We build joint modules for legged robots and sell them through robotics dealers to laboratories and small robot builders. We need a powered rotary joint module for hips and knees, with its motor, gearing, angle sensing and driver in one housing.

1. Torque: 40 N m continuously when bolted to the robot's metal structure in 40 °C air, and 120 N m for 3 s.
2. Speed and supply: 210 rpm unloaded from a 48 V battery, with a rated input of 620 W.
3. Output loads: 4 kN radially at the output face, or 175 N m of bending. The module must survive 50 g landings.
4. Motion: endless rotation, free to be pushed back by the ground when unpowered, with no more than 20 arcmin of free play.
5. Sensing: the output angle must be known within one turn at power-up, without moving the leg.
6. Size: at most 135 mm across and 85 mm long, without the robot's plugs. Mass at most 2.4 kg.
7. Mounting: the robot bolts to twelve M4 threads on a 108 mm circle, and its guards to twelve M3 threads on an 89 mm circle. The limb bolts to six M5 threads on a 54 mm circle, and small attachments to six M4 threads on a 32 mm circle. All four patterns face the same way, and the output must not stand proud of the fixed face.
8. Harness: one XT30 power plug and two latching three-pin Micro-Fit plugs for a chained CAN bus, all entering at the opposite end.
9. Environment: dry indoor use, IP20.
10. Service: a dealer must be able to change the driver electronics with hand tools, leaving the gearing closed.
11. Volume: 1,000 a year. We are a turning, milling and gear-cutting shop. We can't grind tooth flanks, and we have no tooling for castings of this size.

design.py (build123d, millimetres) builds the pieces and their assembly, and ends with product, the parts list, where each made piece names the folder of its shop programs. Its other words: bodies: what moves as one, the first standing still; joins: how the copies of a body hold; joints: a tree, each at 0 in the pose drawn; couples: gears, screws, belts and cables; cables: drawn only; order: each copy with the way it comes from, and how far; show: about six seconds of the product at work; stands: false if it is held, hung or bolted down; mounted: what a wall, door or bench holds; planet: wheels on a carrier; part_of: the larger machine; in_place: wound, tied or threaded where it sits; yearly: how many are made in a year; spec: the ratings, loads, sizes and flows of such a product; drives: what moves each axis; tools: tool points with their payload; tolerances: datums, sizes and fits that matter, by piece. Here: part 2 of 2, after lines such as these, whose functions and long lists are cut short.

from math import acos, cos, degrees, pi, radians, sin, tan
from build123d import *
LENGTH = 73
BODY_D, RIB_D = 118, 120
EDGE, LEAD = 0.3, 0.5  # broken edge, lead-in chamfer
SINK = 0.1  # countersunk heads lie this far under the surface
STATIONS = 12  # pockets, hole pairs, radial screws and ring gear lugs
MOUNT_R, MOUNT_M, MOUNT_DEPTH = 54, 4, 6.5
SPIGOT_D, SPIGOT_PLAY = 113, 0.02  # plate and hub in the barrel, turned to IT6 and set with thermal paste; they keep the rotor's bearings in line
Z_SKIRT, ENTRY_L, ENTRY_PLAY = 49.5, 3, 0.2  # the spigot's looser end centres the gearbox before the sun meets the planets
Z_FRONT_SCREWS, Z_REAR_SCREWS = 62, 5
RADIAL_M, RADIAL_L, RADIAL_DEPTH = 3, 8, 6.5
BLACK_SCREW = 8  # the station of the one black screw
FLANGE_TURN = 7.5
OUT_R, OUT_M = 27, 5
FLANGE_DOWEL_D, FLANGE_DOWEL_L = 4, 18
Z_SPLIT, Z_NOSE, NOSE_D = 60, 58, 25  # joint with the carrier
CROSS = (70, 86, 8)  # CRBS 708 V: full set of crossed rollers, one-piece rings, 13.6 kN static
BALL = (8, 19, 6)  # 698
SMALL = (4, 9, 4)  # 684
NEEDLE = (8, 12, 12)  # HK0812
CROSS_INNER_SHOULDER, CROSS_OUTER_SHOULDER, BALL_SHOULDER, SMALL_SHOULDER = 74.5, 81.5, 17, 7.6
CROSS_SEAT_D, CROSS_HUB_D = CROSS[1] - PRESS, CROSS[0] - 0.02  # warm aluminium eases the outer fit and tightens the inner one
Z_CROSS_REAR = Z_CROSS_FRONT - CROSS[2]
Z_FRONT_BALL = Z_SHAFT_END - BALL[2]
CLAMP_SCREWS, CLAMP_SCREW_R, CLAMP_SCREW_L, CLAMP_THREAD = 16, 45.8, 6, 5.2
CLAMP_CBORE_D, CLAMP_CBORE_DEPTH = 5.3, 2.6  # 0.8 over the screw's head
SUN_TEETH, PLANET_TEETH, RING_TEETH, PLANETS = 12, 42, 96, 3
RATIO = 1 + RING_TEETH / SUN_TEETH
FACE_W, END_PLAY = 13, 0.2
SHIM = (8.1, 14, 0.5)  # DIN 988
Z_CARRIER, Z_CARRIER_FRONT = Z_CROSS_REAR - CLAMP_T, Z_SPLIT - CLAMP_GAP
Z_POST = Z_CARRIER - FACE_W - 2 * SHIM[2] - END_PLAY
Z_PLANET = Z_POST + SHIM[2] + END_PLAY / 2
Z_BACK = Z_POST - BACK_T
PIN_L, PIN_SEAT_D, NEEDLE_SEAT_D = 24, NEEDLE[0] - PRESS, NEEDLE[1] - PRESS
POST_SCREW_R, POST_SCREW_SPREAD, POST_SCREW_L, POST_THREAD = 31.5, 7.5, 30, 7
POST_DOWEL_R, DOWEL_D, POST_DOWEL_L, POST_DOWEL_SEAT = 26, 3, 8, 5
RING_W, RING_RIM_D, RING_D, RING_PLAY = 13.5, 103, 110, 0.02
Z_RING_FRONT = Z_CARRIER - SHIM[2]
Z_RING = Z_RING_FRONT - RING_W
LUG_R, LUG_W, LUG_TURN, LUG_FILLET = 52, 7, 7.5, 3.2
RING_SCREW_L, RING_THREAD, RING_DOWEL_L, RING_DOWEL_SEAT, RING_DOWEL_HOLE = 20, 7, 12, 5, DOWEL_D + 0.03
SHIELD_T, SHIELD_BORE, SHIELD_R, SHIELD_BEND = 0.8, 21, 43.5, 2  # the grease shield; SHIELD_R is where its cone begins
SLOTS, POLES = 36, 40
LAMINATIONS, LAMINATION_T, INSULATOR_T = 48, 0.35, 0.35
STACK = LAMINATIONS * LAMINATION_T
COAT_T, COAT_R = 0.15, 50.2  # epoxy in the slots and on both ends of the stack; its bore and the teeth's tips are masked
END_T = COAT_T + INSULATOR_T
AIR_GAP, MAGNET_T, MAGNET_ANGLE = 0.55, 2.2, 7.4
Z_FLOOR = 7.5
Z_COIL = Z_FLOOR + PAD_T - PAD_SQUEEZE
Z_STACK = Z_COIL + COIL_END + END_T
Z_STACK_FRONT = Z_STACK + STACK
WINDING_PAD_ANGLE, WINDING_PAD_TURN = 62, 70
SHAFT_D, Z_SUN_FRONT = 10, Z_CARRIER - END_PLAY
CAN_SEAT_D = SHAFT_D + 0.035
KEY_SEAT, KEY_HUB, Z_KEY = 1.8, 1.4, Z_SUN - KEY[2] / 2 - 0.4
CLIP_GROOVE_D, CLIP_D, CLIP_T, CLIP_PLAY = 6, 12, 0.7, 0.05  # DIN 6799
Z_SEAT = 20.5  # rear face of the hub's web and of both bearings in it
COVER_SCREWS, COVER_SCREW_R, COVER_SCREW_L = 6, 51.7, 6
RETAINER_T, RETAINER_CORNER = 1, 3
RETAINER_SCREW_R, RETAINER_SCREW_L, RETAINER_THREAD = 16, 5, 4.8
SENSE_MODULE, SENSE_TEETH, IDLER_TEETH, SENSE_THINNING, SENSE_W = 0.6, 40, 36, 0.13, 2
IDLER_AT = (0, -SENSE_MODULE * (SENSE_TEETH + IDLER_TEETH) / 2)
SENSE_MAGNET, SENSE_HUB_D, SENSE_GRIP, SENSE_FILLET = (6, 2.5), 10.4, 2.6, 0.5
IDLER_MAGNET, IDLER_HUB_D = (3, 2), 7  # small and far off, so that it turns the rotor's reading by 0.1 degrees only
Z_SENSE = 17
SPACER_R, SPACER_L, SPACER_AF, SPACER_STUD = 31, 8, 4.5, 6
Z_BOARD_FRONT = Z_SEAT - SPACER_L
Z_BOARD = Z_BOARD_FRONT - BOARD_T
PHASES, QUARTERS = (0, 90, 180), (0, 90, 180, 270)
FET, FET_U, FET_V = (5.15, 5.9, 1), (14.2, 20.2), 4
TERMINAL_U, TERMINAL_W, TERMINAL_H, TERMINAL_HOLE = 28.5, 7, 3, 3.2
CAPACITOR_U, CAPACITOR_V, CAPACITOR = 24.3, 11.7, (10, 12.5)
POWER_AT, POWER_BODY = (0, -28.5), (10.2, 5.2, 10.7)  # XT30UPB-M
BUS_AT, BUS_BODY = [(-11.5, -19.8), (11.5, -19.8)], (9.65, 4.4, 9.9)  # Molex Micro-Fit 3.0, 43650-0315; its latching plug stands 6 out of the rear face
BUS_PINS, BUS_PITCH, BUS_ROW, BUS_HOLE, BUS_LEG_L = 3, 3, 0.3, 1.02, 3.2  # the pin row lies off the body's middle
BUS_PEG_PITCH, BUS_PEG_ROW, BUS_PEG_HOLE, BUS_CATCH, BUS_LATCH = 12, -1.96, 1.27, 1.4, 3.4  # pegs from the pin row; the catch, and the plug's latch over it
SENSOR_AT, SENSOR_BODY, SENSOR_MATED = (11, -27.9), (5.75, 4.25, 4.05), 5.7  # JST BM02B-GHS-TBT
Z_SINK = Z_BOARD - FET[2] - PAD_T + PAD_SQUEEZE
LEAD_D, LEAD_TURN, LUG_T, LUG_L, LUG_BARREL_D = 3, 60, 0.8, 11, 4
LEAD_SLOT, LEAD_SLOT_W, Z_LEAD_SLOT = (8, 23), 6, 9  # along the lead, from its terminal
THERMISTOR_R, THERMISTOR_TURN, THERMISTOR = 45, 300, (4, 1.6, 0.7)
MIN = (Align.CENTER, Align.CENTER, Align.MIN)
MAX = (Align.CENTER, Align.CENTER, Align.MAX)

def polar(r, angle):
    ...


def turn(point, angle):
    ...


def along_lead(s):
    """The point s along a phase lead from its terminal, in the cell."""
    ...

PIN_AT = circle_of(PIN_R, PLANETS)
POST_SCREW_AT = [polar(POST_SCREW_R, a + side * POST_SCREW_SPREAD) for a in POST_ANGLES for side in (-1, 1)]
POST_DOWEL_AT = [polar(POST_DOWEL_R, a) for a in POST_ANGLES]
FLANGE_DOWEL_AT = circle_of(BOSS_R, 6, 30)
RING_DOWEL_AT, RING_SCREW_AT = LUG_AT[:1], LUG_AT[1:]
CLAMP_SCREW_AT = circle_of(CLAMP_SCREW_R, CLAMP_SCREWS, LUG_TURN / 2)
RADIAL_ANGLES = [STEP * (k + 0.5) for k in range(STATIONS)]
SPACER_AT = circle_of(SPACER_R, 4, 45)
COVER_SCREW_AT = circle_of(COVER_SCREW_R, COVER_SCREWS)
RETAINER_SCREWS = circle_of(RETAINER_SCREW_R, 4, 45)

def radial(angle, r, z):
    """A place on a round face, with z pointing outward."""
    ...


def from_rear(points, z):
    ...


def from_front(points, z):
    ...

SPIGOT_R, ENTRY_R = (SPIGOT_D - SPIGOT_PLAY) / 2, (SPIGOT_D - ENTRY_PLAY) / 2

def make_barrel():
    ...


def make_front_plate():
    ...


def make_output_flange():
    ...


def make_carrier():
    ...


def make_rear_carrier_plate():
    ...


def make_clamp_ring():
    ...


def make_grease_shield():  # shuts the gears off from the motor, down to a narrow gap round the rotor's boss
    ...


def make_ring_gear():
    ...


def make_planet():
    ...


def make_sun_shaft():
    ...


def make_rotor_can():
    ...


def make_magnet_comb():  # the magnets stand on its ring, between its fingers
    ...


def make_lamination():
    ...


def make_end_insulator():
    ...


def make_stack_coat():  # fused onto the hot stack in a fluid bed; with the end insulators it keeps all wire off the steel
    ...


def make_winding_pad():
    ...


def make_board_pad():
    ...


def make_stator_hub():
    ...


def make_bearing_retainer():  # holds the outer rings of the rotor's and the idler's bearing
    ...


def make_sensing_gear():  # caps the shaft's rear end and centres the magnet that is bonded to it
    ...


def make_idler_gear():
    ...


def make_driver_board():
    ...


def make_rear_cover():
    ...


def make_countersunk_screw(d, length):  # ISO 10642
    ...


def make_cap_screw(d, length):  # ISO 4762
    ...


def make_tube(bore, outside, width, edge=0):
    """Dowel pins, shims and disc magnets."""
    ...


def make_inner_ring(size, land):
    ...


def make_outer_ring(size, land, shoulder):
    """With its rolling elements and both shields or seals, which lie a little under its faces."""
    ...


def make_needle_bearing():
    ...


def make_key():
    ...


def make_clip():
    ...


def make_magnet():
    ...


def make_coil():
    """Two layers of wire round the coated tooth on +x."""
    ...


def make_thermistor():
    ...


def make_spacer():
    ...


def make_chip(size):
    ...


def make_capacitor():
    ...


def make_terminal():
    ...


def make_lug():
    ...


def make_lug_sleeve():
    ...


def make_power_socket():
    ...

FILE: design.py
def make_bus_socket():
    """Three wells, one of them keyed, two pegs and the catch for the plug's latch."""
    w, t, h = BUS_BODY
    with BuildPart() as socket:
        Box(w, t, h, align=MIN)
        with Locations((0, -BUS_ROW - BUS_PEG_ROW)):
            Box(BUS_PEG_PITCH + 1, 1, 1.5, align=MIN)
            with GridLocations(BUS_PEG_PITCH, 0, 2, 1):
                Cylinder(BUS_PEG_HOLE / 2 - 0.1, BUS_LEG_L, align=MAX)
        with BuildSketch(Plane.YZ):
            Polygon((-t / 2, h), (-t / 2 - BUS_CATCH, h - 2 * BUS_CATCH), (-t / 2, h - 2 * BUS_CATCH), align=None)
        extrude(amount=BUS_CATCH / 2, both=True)
        with BuildSketch(Plane.XY.offset(h)) as wells:
            with Locations((0, -BUS_ROW)), GridLocations(BUS_PITCH, 0, BUS_PINS, 1):
                Rectangle(2.6, 2.6)
            chamfer(wells.vertices().group_by(Axis.X)[0], 0.7)
        extrude(amount=2.5 - h, mode=Mode.SUBTRACT)
        with Locations((0, -BUS_ROW, -BUS_LEG_L)), GridLocations(BUS_PITCH, 0, BUS_PINS, 1):
            Box(0.64, 0.64, BUS_LEG_L + h - 1.5, align=MIN)
    return socket.part


def make_sensor_socket():
    """A shrouded wire-to-board header with a keyway in one wall."""
    w, t, h = SENSOR_BODY
    with BuildPart() as header:
        Box(w, t, h, align=MIN)
        with Locations((0, 0, 1.5)):
            Box(w - 1.4, t - 1.4, h, align=MIN, mode=Mode.SUBTRACT)
        with Locations((0, -t / 2, 2.5)):
            Box(w / 3, 2, h, align=MIN, mode=Mode.SUBTRACT)
    return header.part


def make_sensor_plug():
    w, t, _ = SENSOR_BODY
    with BuildPart() as plug:
        with Locations((0, 0, 1.5)):
            Box(w - 1.4, t - 1.4, SENSOR_MATED - 1.5, align=MIN)
        with Locations((0, 0.5 - t / 2, 2.5)):
            Box(w / 3 - 0.2, 1, SENSOR_MATED - 2.5, align=MIN)
    return plug.part


POSE = Location((0, LENGTH, RIB_D / 2), (90, 0, 0))
ROTOR_TURN = FLANGE_TURN + 180 / SUN_TEETH  # a gap of the sun faces each planet
OUTPUT, ROTOR = POSE * Rot(0, 0, FLANGE_TURN), POSE * Rot(0, 0, ROTOR_TURN)
REAR_SIDE = Pos(0, 0, Z_BOARD) * Rot(180, 0, 0)
CELLS = [POSE * Rot(0, 0, a) for a in PHASES]

if __name__ == "__main__":
    radial_screw, carrier_screw, cover_screw = make_countersunk_screw(RADIAL_M, RADIAL_L), make_countersunk_screw(3, POST_SCREW_L), make_countersunk_screw(2.5, COVER_SCREW_L)
    ring_screw, retainer_screw, board_screw, terminal_screw = make_cap_screw(3, RING_SCREW_L), make_cap_screw(2, RETAINER_SCREW_L), make_cap_screw(2.5, 6), make_cap_screw(3, 5)
    clamp_screw = make_cap_screw(2.5, CLAMP_SCREW_L)
    pin, shim = make_tube(0, NEEDLE[0], PIN_L, 0.6), make_tube(*SHIM)
    flange_dowel, post_dowel, ring_dowel = make_tube(0, FLANGE_DOWEL_D, FLANGE_DOWEL_L, EDGE), make_tube(0, DOWEL_D, POST_DOWEL_L, EDGE), make_tube(0, DOWEL_D, RING_DOWEL_L, EDGE)
    ball_inner, ball_outer = make_inner_ring(BALL, 11.5), make_outer_ring(BALL, 11.5, BALL_SHOULDER)
    planet, needles, lamination, insulator, coil, magnet = make_planet(), make_needle_bearing(), make_lamination(), make_end_insulator(), make_coil(), make_magnet()
    winding_pad, spacer, sleeve = make_winding_pad(), make_spacer(), make_lug_sleeve()
    fet, encoder, capacitor, terminal, lug, bus_socket = make_chip(FET), make_chip((3, 3, 0.9)), make_capacitor(), make_terminal(), make_lug(), make_bus_socket()
    front_screws = [POSE * radial(a, BODY_D / 2 - SINK, Z_FRONT_SCREWS) for a in RADIAL_ANGLES]
    black_screw = front_screws.pop(BLACK_SCREW)
    idler = POSE * Pos(*IDLER_AT)
    lugs = [cell * Pos(TERMINAL_U, 0, -TERMINAL_H) * Rot(0, 0, LEAD_TURN) * REAR_SIDE for cell in CELLS]
    assembly = Compound(children=[
        POSE * make_barrel(),  # Barrel-1
        POSE * make_front_plate(),  # Front plate-1
        POSE * make_stator_hub(),  # Stator hub-1
        POSE * make_rear_cover(),  # Rear cover-1
        *[place * radial_screw for place in front_screws],  # Front screw
        black_screw * radial_screw,  # Black front screw-1
        *[POSE * radial(a, BODY_D / 2 - SINK, Z_REAR_SCREWS) * radial_screw for a in RADIAL_ANGLES],  # Rear screw
        *[POSE * place * cover_screw for place in from_rear(COVER_SCREW_AT, SINK)],  # Cover screw
        POSE * Pos(0, 0, Z_CROSS_REAR) * make_outer_ring(CROSS, 76.5, 79.5),  # Output bearing outer ring-1
        POSE * make_clamp_ring(),  # Clamp ring-1
        *[POSE * place * clamp_screw for place in from_rear(CLAMP_SCREW_AT, Z_CARRIER + CLAMP_CBORE_DEPTH)],  # Clamp screw
        POSE * make_ring_gear(),  # Ring gear-1
        POSE * make_grease_shield(),  # Grease shield-1
        *[POSE * place * ring_screw for place in from_rear(RING_SCREW_AT, Z_RING - SHIELD_T)],  # Ring gear screw
        *[POSE * place * ring_dowel for place in from_rear(RING_DOWEL_AT, Z_RING_FRONT + RING_DOWEL_SEAT - 0.5)],  # Ring gear dowel
        OUTPUT * make_output_flange(),  # Output flange-1
        OUTPUT * Pos(0, 0, Z_CROSS_REAR) * make_inner_ring(CROSS, 76.5),  # Output bearing inner ring-1
        OUTPUT * make_carrier(),  # Carrier-1
        OUTPUT * make_rear_carrier_plate(),  # Rear carrier plate-1
        *[OUTPUT * place * flange_dowel for place in from_rear(FLANGE_DOWEL_AT, LENGTH)],  # Flange dowel
        *[OUTPUT * place * post_dowel for place in from_front(POST_DOWEL_AT, Z_BACK)],  # Post dowel
        *[OUTPUT * place * carrier_screw for place in from_rear(POST_SCREW_AT, Z_BACK + SINK)],  # Carrier screw
        *[OUTPUT * place * pin for place in from_rear(PIN_AT, Z_CARRIER_FRONT)],  # Planet pin
        *[OUTPUT * place * shim for z in (Z_CARRIER - SHIM[2], Z_POST) for place in from_front(PIN_AT, z)],  # Thrust washer
        *[OUTPUT * place * planet for place in from_front(PIN_AT, Z_PLANET)],  # Planet
        *[OUTPUT * place * needles for place in from_front(PIN_AT, Z_PLANET + (FACE_W - NEEDLE[2]) / 2)],  # Needle bearing
        ROTOR * make_sun_shaft(),  # Sun shaft-1
        ROTOR * radial(0, SHAFT_D / 2 - KEY_SEAT, Z_KEY) * make_key(),  # Key-1
        ROTOR * make_rotor_can(),  # Rotor can-1
        ROTOR * Pos(0, 0, Z_STACK_FRONT) * make_magnet_comb(),  # Magnet comb-1
        *[ROTOR * Rot(0, 0, 360 * k / POLES - MAGNET_ANGLE / 2) * Pos(0, 0, Z_STACK) * magnet for k in range(POLES)],  # Rotor magnet
        *[POSE * Pos(0, 0, z) * ball_inner for z in (Z_SEAT, Z_FRONT_BALL)],  # Rotor bearing inner ring
        *[POSE * Pos(0, 0, z) * ball_outer for z in (Z_SEAT, Z_FRONT_BALL)],  # Rotor bearing outer ring
        ROTOR * Pos(0, 0, Z_SEAT - CLIP_T) * Rot(0, 0, 180) * make_clip(),  # Shaft clip-1
        *[POSE * Pos(0, 0, Z_STACK + k * LAMINATION_T) * lamination for k in range(LAMINATIONS)],  # Lamination
        *[POSE * Pos(0, 0, z) * insulator for z in (Z_STACK - END_T, Z_STACK_FRONT + COAT_T)],  # End insulator
        POSE * Pos(0, 0, Z_STACK) * make_stack_coat(),  # Stack coat-1
        *[POSE * Rot(0, 0, 360 * k / SLOTS) * Pos(0, 0, Z_STACK + STACK / 2) * coil for k in range(SLOTS)],  # Coil
        POSE * Rot(0, 0, THERMISTOR_TURN) * Pos(THERMISTOR_R, 0, Z_COIL) * make_thermistor(),  # Thermistor-1
        *[POSE * Rot(0, 0, a + WINDING_PAD_TURN) * Pos(0, 0, Z_FLOOR) * winding_pad for a in QUARTERS],  # Winding pad
        POSE * Pos(0, 0, Z_SEAT - RETAINER_T) * make_bearing_retainer(),  # Bearing retainer-1
        *[POSE * place * retainer_screw for place in from_rear(RETAINER_SCREWS, Z_SEAT - RETAINER_T)],  # Retainer screw
        ROTOR * Pos(0, 0, Z_SENSE) * make_sensing_gear(),  # Sensing gear-1
        idler * Pos(0, 0, Z_SENSE) * make_idler_gear(),  # Idler gear-1
        idler * Pos(0, 0, Z_SEAT) * make_inner_ring(SMALL, 5.6),  # Idler bearing inner ring-1
        idler * Pos(0, 0, Z_SEAT) * make_outer_ring(SMALL, 5.6, SMALL_SHOULDER),  # Idler bearing outer ring-1
        ROTOR * Pos(0, 0, Z_SENSE - SENSE_MAGNET[1]) * make_tube(0, *SENSE_MAGNET, 0.15),  # Encoder magnet-1
        idler * Pos(0, 0, Z_SENSE - SENSE_MAGNET[1]) * make_tube(0, *IDLER_MAGNET, 0.15),  # Idler magnet-1
        *[POSE * place * spacer for place in from_front(SPACER_AT, Z_BOARD_FRONT)],  # Board spacer
        POSE * Pos(0, 0, Z_BOARD) * make_driver_board(),  # Driver board-1
        *[POSE * place * board_screw for place in from_rear(SPACER_AT, Z_BOARD)],  # Board screw
        *[POSE * place * encoder for place in from_front([(0, 0), IDLER_AT], Z_BOARD_FRONT)],  # Encoder chip
        *[cell * Pos(CAPACITOR_U, v, Z_BOARD_FRONT) * capacitor for cell in CELLS for v in (CAPACITOR_V, -CAPACITOR_V)],  # Capacitor
        *[cell * Pos(u, v) * REAR_SIDE * fet for cell in CELLS for v in (FET_V, -FET_V) for u in FET_U],  # MOSFET
        *[cell * Pos(TERMINAL_U, 0) * REAR_SIDE * terminal for cell in CELLS],  # Phase terminal
        *[place * lug for place in lugs],  # Phase lug
        *[place * sleeve for place in lugs],  # Lug sleeve
        *[cell * Pos(TERMINAL_U, 0, -TERMINAL_H - LUG_T) * REAR_SIDE * terminal_screw for cell in CELLS],  # Terminal screw
        POSE * Pos(*POWER_AT) * REAR_SIDE * make_power_socket(),  # Power socket-1
        *[POSE * Pos(*at) * REAR_SIDE * bus_socket for at in BUS_AT],  # Bus socket
        POSE * Pos(*SENSOR_AT) * REAR_SIDE * make_sensor_socket(),  # Thermistor socket-1
        POSE * Pos(*SENSOR_AT) * REAR_SIDE * make_sensor_plug(),  # Thermistor plug-1
        POSE * Pos(0, 0, Z_SINK) * make_board_pad(),  # Board pad-1
    ])


def at(x, y, z):
    return [round(v, 3) for v in (POSE * Pos(x, y, z)).position]


def way(x, y, z):
    return [round(v, 4) for v in (x, -z, y)]


def copies(name, last, first=1):
    return [f"{name}-{k}" for k in range(first, last + 1)]


def put(names, side, travel=30):
    return {"put": [names] if isinstance(names, str) else names, "from": side, "travel": travel}


def put_radial(name, angle):
    return put(name, way(*polar(1, angle), 0), 12)


def made(folder, material, finish):
    return {"folder": folder, "material": material, "finish": finish}


def bought(name, finish, material, grams):
    return {"bought": name, "finish": finish, "material": material, "grams": grams}


def thread(male, d, pitch, start, end):
    return {"male": male, "d": d, "pitch": pitch, "from": [0, 0, start], "to": [0, 0, end]}


def fit(d, z, size, angle=0):
    """The ISO band of a round face, on its diameter as drawn."""
    return {"at": [round(v, 3) for v in (*polar(d / 2, angle), z)], "size": size}


def phase_lead(angle):
    """From its lug, through a slot in the hub's floor to the end turns."""
    level, (dx, dy) = Z_BOARD - TERMINAL_H - LUG_BARREL_D / 2, polar(1, angle + LEAD_TURN)
    path = [(LUG_L, level, 0), (LUG_L + 4, level, 0), (LEAD_SLOT[1] - 1, Z_COIL, 0.8)]
    return {"d": LEAD_D, "finish": "black rubber", "through": [["housing", at(*turn(along_lead(s), angle), z), way(dx, dy, rise)] for s, z, rise in path]}


FRONT, REAR = way(0, 0, 1), way(0, 0, -1)
AL, AL_HARD, GEAR_STEEL = "aluminium 6061-T6", "aluminium 7075-T6", "case-hardening steel 16MnCr5"
CROSS_NAME = "crossed roller bearing CRBS 708 V UU, 70 x 86 x 8"
STACK_COPIES, COILS, MAGNETS = copies("Lamination", LAMINATIONS), copies("Coil", SLOTS), copies("Rotor magnet", POLES)
FRONT_SCREWS = [*copies("Front screw", BLACK_SCREW), "Black front screw-1", *copies("Front screw", STATIONS - 1, BLACK_SCREW + 1)]
BOARD_FRONT_PARTS = [*copies("Encoder chip", 2), *copies("Capacitor", 2 * len(PHASES))]
BOARD_REAR_PARTS = [*copies("MOSFET", 12), *copies("Phase terminal", 3), "Power socket-1", *copies("Bus socket", 2), "Thermistor socket-1"]
PLANET_NUMBERS = range(1, PLANETS + 1)

product = {
    "name": "Robot joint actuator module, 9:1 planetary, 120 N m",
    "yearly": 1000,
    "pieces": {
        "Barrel": made("barrel", AL, "aluminium"),
        "Front plate": made("front_plate", AL, "black anodised aluminium"),
        "Output flange": made("output_flange", AL_HARD, "aluminium"),
        "Carrier": made("carrier", AL_HARD, "aluminium"),
        "Rear carrier plate": made("rear_carrier_plate", AL_HARD, "aluminium"),
        "Clamp ring": made("clamp_ring", AL_HARD, "aluminium"),
        "Ring gear": made("ring_gear", "alloy steel 42CrMo4", "steel"),
        "Grease shield": made("grease_shield", "aluminium 5052-H32", "aluminium"),
        "Planet": made("planet", GEAR_STEEL, "steel"),
        "Sun shaft": made("sun_shaft", GEAR_STEEL, "blackened steel"),
        "Rotor can": made("rotor_can", "steel C45", "zinc steel"),
        "Magnet comb": made("magnet_comb", "PA6-GF30", "black plastic"),
        "Stator hub": made("stator_hub", AL, "aluminium"),
        "Lamination": made("lamination", "electrical steel M270-35A", "steel"),
        "End insulator": made("end_insulator", "PET", "white plastic"),
        "Winding pad": made("winding_pad", "silicone", "light blue rubber"),
        "Board pad": made("board_pad", "silicone", "light blue rubber"),
        "Bearing retainer": made("bearing_retainer", "stainless steel 304", "stainless steel"),
        "Sensing gear": made("sensing_gear", "PBT-GF30", "white plastic"),
        "Idler gear": made("idler_gear", "PBT-GF30", "white plastic"),
        "Driver board": made("driver_board", "FR4", "green plastic"),
        "Rear cover": made("rear_cover", AL, "aluminium"),
        "Front screw": {"bought": f"ISO10642 M3x{RADIAL_L}", "finish": "stainless steel"},
        "Black front screw": {"bought": f"ISO10642 M3x{RADIAL_L}", "finish": "blackened steel"},
        "Rear screw": {"bought": f"ISO10642 M3x{RADIAL_L}", "finish": "stainless steel"},
        "Cover screw": {"bought": f"ISO10642 M2.5x{COVER_SCREW_L}", "finish": "stainless steel"},
        "Carrier screw": {"bought": f"ISO10642 M3x{POST_SCREW_L}", "finish": "blackened steel"},
        "Ring gear screw": {"bought": f"ISO4762 M3x{RING_SCREW_L}", "finish": "blackened steel"},
        "Clamp screw": {"bought": f"ISO4762 M2.5x{CLAMP_SCREW_L}", "finish": "blackened steel"},
        "Retainer screw": {"bought": f"ISO4762 M2x{RETAINER_SCREW_L}"},
        "Board screw": {"bought": "ISO4762 M2.5x6"},
        "Terminal screw": {"bought": "ISO4762 M3x5"},
        "Flange dowel": {"bought": f"ISO2338 {FLANGE_DOWEL_D}x{FLANGE_DOWEL_L}", "finish": "blackened steel"},
        "Post dowel": {"bought": f"ISO2338 {DOWEL_D}x{POST_DOWEL_L}"},
        "Ring gear dowel": {"bought": f"ISO2338 {DOWEL_D}x{RING_DOWEL_L}"},
        "Planet pin": bought("ISO8734 dowel pin 8 x 24, hardened to 60 HRC and ground", "steel", "bearing steel 100Cr6", 9.4),
        "Thrust washer": bought("DIN988 shim washer 8 x 14 x 0.5, hardened", "steel", "spring steel", 0.4),
        "Needle bearing": bought("drawn cup needle roller bearing HK0812", "steel", "bearing steel 100Cr6", 3.3),
        "Output bearing outer ring": bought(CROSS_NAME, "steel", "bearing steel 100Cr6", 66),
        "Output bearing inner ring": bought(CROSS_NAME, "steel", "bearing steel 100Cr6", 44),
        "Rotor bearing inner ring": {"bought": "BEARING 698"},
        "Rotor bearing outer ring": {"bought": "BEARING 698"},
        "Idler bearing inner ring": {"bought": "BEARING 684"},
        "Idler bearing outer ring": {"bought": "BEARING 684"},
        "Key": bought("DIN6885 A parallel key 3 x 3 x 8", "steel", "steel C45", 0.5),
        "Shaft clip": {"bought": f"DIN6799 {CLIP_GROOVE_D}"},
        "Rotor magnet": bought("arc magnet NdFeB N45SH, 6.8 x 2.2 x 16.8, nickel plated", "nickel", "NdFeB", 1.9),
        "Encoder magnet": {"bought": "MAGNET 6x2.5"},  # magnetised across its diameter
        "Idler magnet": {"bought": "MAGNET 3x2"},  # likewise
        "Coil": bought("enamelled copper wire 0.63 mm class 200, motor winding of 25 turns", "copper", "copper", 3.6),  # only the wire is bought; links and star point are left out
        "Stack coat": bought("epoxy resin powder class F, fluid-bed coat 0.15 mm", "green plastic", "epoxy resin", 4),  # only the powder is bought
        "Thermistor": bought("NTC thermistor 10 k, 200 C, with leads", "black plastic", "glass", 0.01),
        "Board spacer": {**bought("hexagon spacer M2.5 x 8, male and female", "brass", "brass C360", 1.1),
                         "threads": [thread(True, 2.5, 0.45, SPACER_L, SPACER_L + SPACER_STUD), thread(False, 2.5, 0.45, 0, SPACER_STUD)]},
        "Encoder chip": bought("magnetic angle encoder chip MA732, 14 bit, 3.3 V", "black plastic", "epoxy", 0.03),  # its filter is set to 0.5 ms, so that commutation keeps up with the rotor
        "Capacitor": bought("hybrid polymer electrolytic capacitor 68 uF 80 V, 2.5 A ripple at 125 C, 10 x 12.5", "aluminium", "aluminium", 1.6),
        "MOSFET": bought("MOSFET BSC040N10NS5, 100 V 4 mOhm", "black plastic", "epoxy", 0.1),
        "Phase terminal": {**bought("screw terminal M3 REDCUBE 74650073, 50 A continuous", "tin", "brass C360", 1.3), "threads": [thread(False, 3, 0.5, 0, TERMINAL_H)]},
        "Phase lug": bought("crimp ring terminal M3 for 2.5 mm2", "tin", "copper", 0.7),
        "Lug sleeve": bought("heat-shrink sleeve 4.8 / 2.4, cross-linked polyolefin, 135 C, 600 V", "black plastic", "polyolefin", 0.03),
        "Power socket": bought("power connector XT30UPB-M, 48 V 15 A, 30 A in bursts", "yellow plastic", "PA6", 0.9),
        "Bus socket": bought("CAN connector Molex Micro-Fit 3.0 43650-0315, latching, 105 C", "black plastic", "PA6", 0.7),
        "Thermistor socket": bought("connector JST BM02B-GHS-TBT", "white plastic", "PA6", 0.1),
        "Thermistor plug": bought("plug JST GHR-02V-S", "white plastic", "PA6", 0.05),
    },
    "bodies": {
        "housing": ["Barrel-1"],
        "output": ["Output flange-1", "Output bearing inner ring-1", "Carrier-1", "Rear carrier plate-1", "Rotor bearing outer ring-2", *copies("Flange dowel", 6),
                   *copies("Post dowel", PLANETS), *copies("Carrier screw", 2 * PLANETS), *copies("Planet pin", PLANETS), *copies("Thrust washer", 2 * PLANETS)],
        "rotor": ["Sun shaft-1", "Key-1", "Rotor can-1", "Magnet comb-1", *MAGNETS, *copies("Rotor bearing inner ring", 2), "Shaft clip-1", "Sensing gear-1", "Encoder magnet-1"],
        **{f"planet {k}": [f"Planet-{k}", f"Needle bearing-{k}"] for k in PLANET_NUMBERS},
        "idler": ["Idler gear-1", "Idler bearing inner ring-1", "Idler magnet-1"],
    },
    # The output bearing's rings are clamped by the clamp ring and the carrier; the outer rings in the hub are push fits under the retainer.
    # Every screw is set with threadlocker, which is left off this list
    "joins": [
        ["Output bearing outer ring-1", "Front plate-1", "press"],
        ["Ring gear dowel-1", "Front plate-1", "press"],  # each dowel is tight in one piece and locates the other
        *[[pin, "Output flange-1", "press"] for pin in copies("Flange dowel", 6)],
        *[[pin, "Carrier-1", "press"] for pin in copies("Post dowel", PLANETS)],
        *[[pin, piece, "press"] for pin in copies("Planet pin", PLANETS) for piece in ("Carrier-1", "Rear carrier plate-1")],
        *[[f"Needle bearing-{k}", f"Planet-{k}", "press"] for k in PLANET_NUMBERS],
        ["Rotor bearing outer ring-2", "Output flange-1", "glue"],  # retaining compound; it sets where the shaft has put the bearing
        ["Rotor can-1", "Sun shaft-1", "press"],
        ["Magnet comb-1", "Rotor can-1", "glue"],
        *[[magnet, "Rotor can-1", "glue"] for magnet in MAGNETS],
        *[[ring, "Sun shaft-1", "press"] for ring in copies("Rotor bearing inner ring", 2)],
        ["Idler bearing inner ring-1", "Idler gear-1", "glue"],
        ["Sensing gear-1", "Sun shaft-1", "glue"],
        ["Encoder magnet-1", "Sun shaft-1", "glue"],
        ["Encoder magnet-1", "Sensing gear-1", "glue"],
        ["Idler magnet-1", "Idler gear-1", "glue"],
        *[[a, b, "glue"] for a, b in zip(["Stack coat-1", *STACK_COPIES], STACK_COPIES)],  # bonding varnish
        *[[sheet, "Stator hub-1", "glue"] for sheet in STACK_COPIES],
        *[[coil, "End insulator-1", "glue"] for coil in COILS],  # impregnating varnish
        *[[insulator, "Stack coat-1", "glue"] for insulator in copies("End insulator", 2)],  # likewise
        ["Thermistor-1", COILS[THERMISTOR_TURN * SLOTS // 360], "glue"],
        *[[part, "Driver board-1", "solder"] for part in BOARD_FRONT_PARTS + BOARD_REAR_PARTS],
        *[[pad, "Stator hub-1", "glue"] for pad in copies("Winding pad", 4)],  # the pads stick by their own tacky face
        ["Board pad-1", "Rear cover-1", "glue"],  # likewise
        *[[sleeve, lug, "press"] for sleeve, lug in zip(copies("Lug sleeve", 3), copies("Phase lug", 3))],  # shrunk on
        ["Thermistor plug-1", "Thermistor socket-1", "press"],  # its own latch holds it
    ],
    # Flange, carrier and rear carrier plate are screwed together on a ring that stands in for the output bearing, and their pin and dowel holes
    # are drilled and reamed through in one set-up. The three are numbered at one post, and go back together as that set, in that position.
    "tolerances": {
        "together": [["Output flange", "Carrier"], ["Carrier", "Rear carrier plate"]],
        # The spigots keep the rotor's bearings in line, the plate's seats centre the ring gear on the carrier, and the can's seat carries the motor's torque
        "Barrel": {"features": [fit(SPIGOT_D, z, "H6") for z in (Z_FRONT_SCREWS, Z_REAR_SCREWS)]},
        "Stator hub": {"features": [fit(2 * SPIGOT_R, Z_REAR_SCREWS, "h6")]},
        "Front plate": {"features": [fit(2 * SPIGOT_R, Z_FRONT_SCREWS, "h6"), fit(RING_D, (Z_SKIRT + Z_RING_FRONT) / 2, "H6"), fit(CROSS_SEAT_D, Z_SPLIT, "H6")]},
        "Ring gear": {"features": [fit(RING_D - RING_PLAY, Z_RING + RING_W / 2, "h7", LUG_TURN)]},
        "Sun shaft": {"features": [fit(CAN_SEAT_D, Z_KEY, "h5", 180)]},
        "Rotor can": {"features": [fit(SHAFT_D, Z_KEY, "H6", 180)]},
    },
    "joints": [
        {"name": "output", "type": "hinge", "on": "housing", "moves": "output", "at": at(0, 0, Z_SPLIT), "axis": FRONT},
        {"name": "rotor", "type": "hinge", "on": "housing", "moves": "rotor", "at": at(0, 0, Z_SEAT + BALL[2] / 2), "axis": FRONT},
        *[{"name": f"planet {k}", "type": "hinge", "on": "output", "moves": f"planet {k}", "at": at(*turn(place, FLANGE_TURN), Z_PLANET + FACE_W / 2), "axis": FRONT} for k, place in zip(PLANET_NUMBERS, PIN_AT)],
        {"name": "idler", "type": "hinge", "on": "housing", "moves": "idler", "at": at(*IDLER_AT, Z_SEAT + SMALL[2] / 2), "axis": FRONT},
    ],
    "couples": [
        *[{"follows": f"planet {k}", "drive": "output", "ratio": -RING_TEETH / PLANET_TEETH, "between": [f"Planet-{k}", "Ring gear-1"], "planet": True} for k in PLANET_NUMBERS],
        {"follows": "rotor", "drive": "output", "ratio": RATIO, "between": ["Sun shaft-1", "Planet-1"], "planet": True},
        {"follows": "idler", "drive": "rotor", "ratio": -SENSE_TEETH / IDLER_TEETH, "between": ["Idler gear-1", "Sensing gear-1"]},
    ],
    "drives": [{"joint": "output", "by": ["Coil-1", "Rotor magnet-1"], "rated": 40, "peak": 120, "speed": 1260, "brake": False}],
    "tools": [{"on": "Output flange-1", "at": at(0, 0, LENGTH), "payload_kg": 40}],  # an estimate: the robot that one leg joint carries

    # 48 V, 15 A rated and 45 A for the tenths of a second of a push-off: from the robot's battery, through the contactor that its stop button opens,
    # to the XT30 socket and the board's 30 A fuse. Six 80 V capacitors bear 15 A of ripple, of 10 A at the rated torque.
    # Braking with the contactor open: at 56 V the controller's comparator shorts the winding through the low sides, and a 5 kW diode holds the surge under 75 V.
    # 12 V, 50 mA: 100 V step-down converter on the board, for the three gate drivers and a second converter, which gives 3.3 V, 90 mA for controller, CAN, amplifiers and encoders.
    # Motor, 17 A rms rated and 86 A peak: three half bridges of paired MOSFETs, by three 14 AWG leads with ring lugs on M3 terminals, which 3 s of peak warm by under 15 K.
    # Thermistor: the controller's analogue input, by a twin lead and a keyed plug. Both encoders sit on the board, on SPI. There is no brake and no fan.
    # A bead of silicone holds each lead in its slot of the hub; it is left out
    "cables": [
        *[phase_lead(a) for a in PHASES],
        {"d": 0.9, "finish": "white plastic", "through": [
            ["housing", at(*SENSOR_AT, Z_BOARD - SENSOR_MATED), REAR],
            ["housing", at(SENSOR_AT[0] + 2, SENSOR_AT[1] - 2.4, 2.3), way(0.64, -0.77, 0)],
            ["housing", at(*polar(THERMISTOR_R, THERMISTOR_TURN - 1), Z_COIL - THERMISTOR[2]), way(0.3, -0.4, 0.8)]]},
    ],
    "order": [
        put("Stator hub-1", FRONT),
        put(["Rotor bearing outer ring-1", "Rotor bearing inner ring-1"], REAR),
        put(["Idler bearing outer ring-1", "Idler bearing inner ring-1"], REAR),
        put(copies("Winding pad", 4), FRONT),
        {"group": "stator", "steps": [
            *[put(sheet, FRONT, 5) for sheet in STACK_COPIES],
            {"put": ["Stack coat-1"], "in_place": "poured"},
            put("End insulator-1", REAR, 5),
            put("End insulator-2", FRONT, 5),
            *[{"put": COILS[k::2], "in_place": "wound"} for k in (0, 1)],
            put("Thermistor-1", REAR, 5)]},
        put("@stator", FRONT),
        {"group": "can", "steps": [put("Rotor can-1", FRONT), put("Magnet comb-1", REAR), put(MAGNETS, REAR)]},
        {"group": "rotor", "steps": [put("Sun shaft-1", FRONT), put("Key-1", way(*polar(1, ROTOR_TURN), 0), 10), put("@can", REAR, 40)]},
        put("@rotor", FRONT),  # one sleeve keeps the magnets off the stator and another backs the bearing's inner ring; they are left out
        {"put": ["Shaft clip-1"], "path": [way(*polar(12, ROTOR_TURN), 0), way(0, 0, -25)]},
        put("Bearing retainer-1", REAR),
        put(copies("Retainer screw", len(RETAINER_SCREWS)), REAR),
        put("Barrel-1", REAR, 70),  # warmed to 80 C, here and for the gearbox, which opens its seats by 0.15
        *[put_radial(screw, a) for screw, a in zip(copies("Rear screw", STATIONS), RADIAL_ANGLES)],
        *[{"group": f"planet {k}", "steps": [put(f"Planet-{k}", FRONT), put(f"Needle bearing-{k}", FRONT, 15)]} for k in PLANET_NUMBERS],
        {"group": "carrier", "steps": [put("Carrier-1", REAR), put(copies("Planet pin", PLANETS), REAR), put(copies("Post dowel", PLANETS), REAR)]},
        {"group": "gearbox", "steps": [
            put("Output flange-1", REAR),
            put(["Output bearing outer ring-1", "Output bearing inner ring-1"], REAR),
            put("Front plate-1", FRONT),
            put("Clamp ring-1", REAR),
            put(copies("Clamp screw", CLAMP_SCREWS), REAR),
            put("@carrier", REAR),
            put(copies("Flange dowel", 6), FRONT, 20),
            put("Ring gear dowel-1", REAR),
            put("Ring gear-1", REAR),
            put(copies("Thrust washer", PLANETS), REAR),
            *[put(f"@planet {k}", REAR) for k in PLANET_NUMBERS],
            put(copies("Thrust washer", 2 * PLANETS, PLANETS + 1), REAR),
            put("Rear carrier plate-1", REAR),
            put(copies("Carrier screw", 2 * PLANETS), REAR, 35),
            put("Grease shield-1", REAR),
            put(copies("Ring gear screw", len(RING_SCREW_AT)), REAR)]},
        put("@gearbox", FRONT, 40),  # the flange is turned slowly until the planets find the sun's teeth
        *[put_radial(screw, a) for screw, a in zip(FRONT_SCREWS, RADIAL_ANGLES)],
        put(["Rotor bearing outer ring-2", "Rotor bearing inner ring-2"], FRONT, 20),
        put("Sensing gear-1", REAR),
        put("Idler gear-1", REAR),
        put(["Encoder magnet-1", "Idler magnet-1"], REAR),
        put(copies("Board spacer", 4), REAR),
        {"group": "driver", "steps": [put("Driver board-1", REAR), put(BOARD_FRONT_PARTS, FRONT, 15), put(BOARD_REAR_PARTS, REAR, 15)]},
        put("@driver", REAR),
        put(copies("Board screw", 4), REAR, 20),
        *[{"group": f"lug {k}", "steps": [put(f"Phase lug-{k}", REAR), put(f"Lug sleeve-{k}", way(*polar(1, a + LEAD_TURN), 0), 10)]} for k, a in enumerate(PHASES, 1)],
        *[put(f"@lug {k}", REAR, 15) for k, _ in enumerate(PHASES, 1)],
        put(copies("Terminal screw", 3), REAR, 15),
        put("Thermistor plug-1", REAR, 15),
        {"group": "cover", "steps": [put("Rear cover-1", REAR), put("Board pad-1", FRONT, 10)]},
        put("@cover", REAR, 15),
        put(copies("Cover screw", COVER_SCREWS), REAR, 10),
    ],
    "show": [{"move": {"output": 120}, "seconds": 1.5}, {"move": {"output": -90}, "seconds": 1.5}, {"move": {"output": 360}, "seconds": 3}],
    "stands": False, "mounted": ["Front plate-1"], "part_of": "legged robot",
    "spec": {
        "size": [RIB_D, LENGTH, RIB_D], "volts": 48, "watts": 620, "ip": 20,  # the socket windows are open
        "grams": 1910,
        "mates": [["Front plate-1", f"PCD {2 * MOUNT_R}"], ["Output flange-1", f"PCD {2 * OUT_R}"]],
        "loads": [{"joint": "output", "newton_metres": 120}, {"on": "Output flange-1", "newtons": 4000, "way": [0, 0, -1], "at": at(0, 0, LENGTH)}],  # the output bearing's static safety is 2.6 under this, 3 under its 175 N m of bending, and 1.6 under both at their limits
    },
}
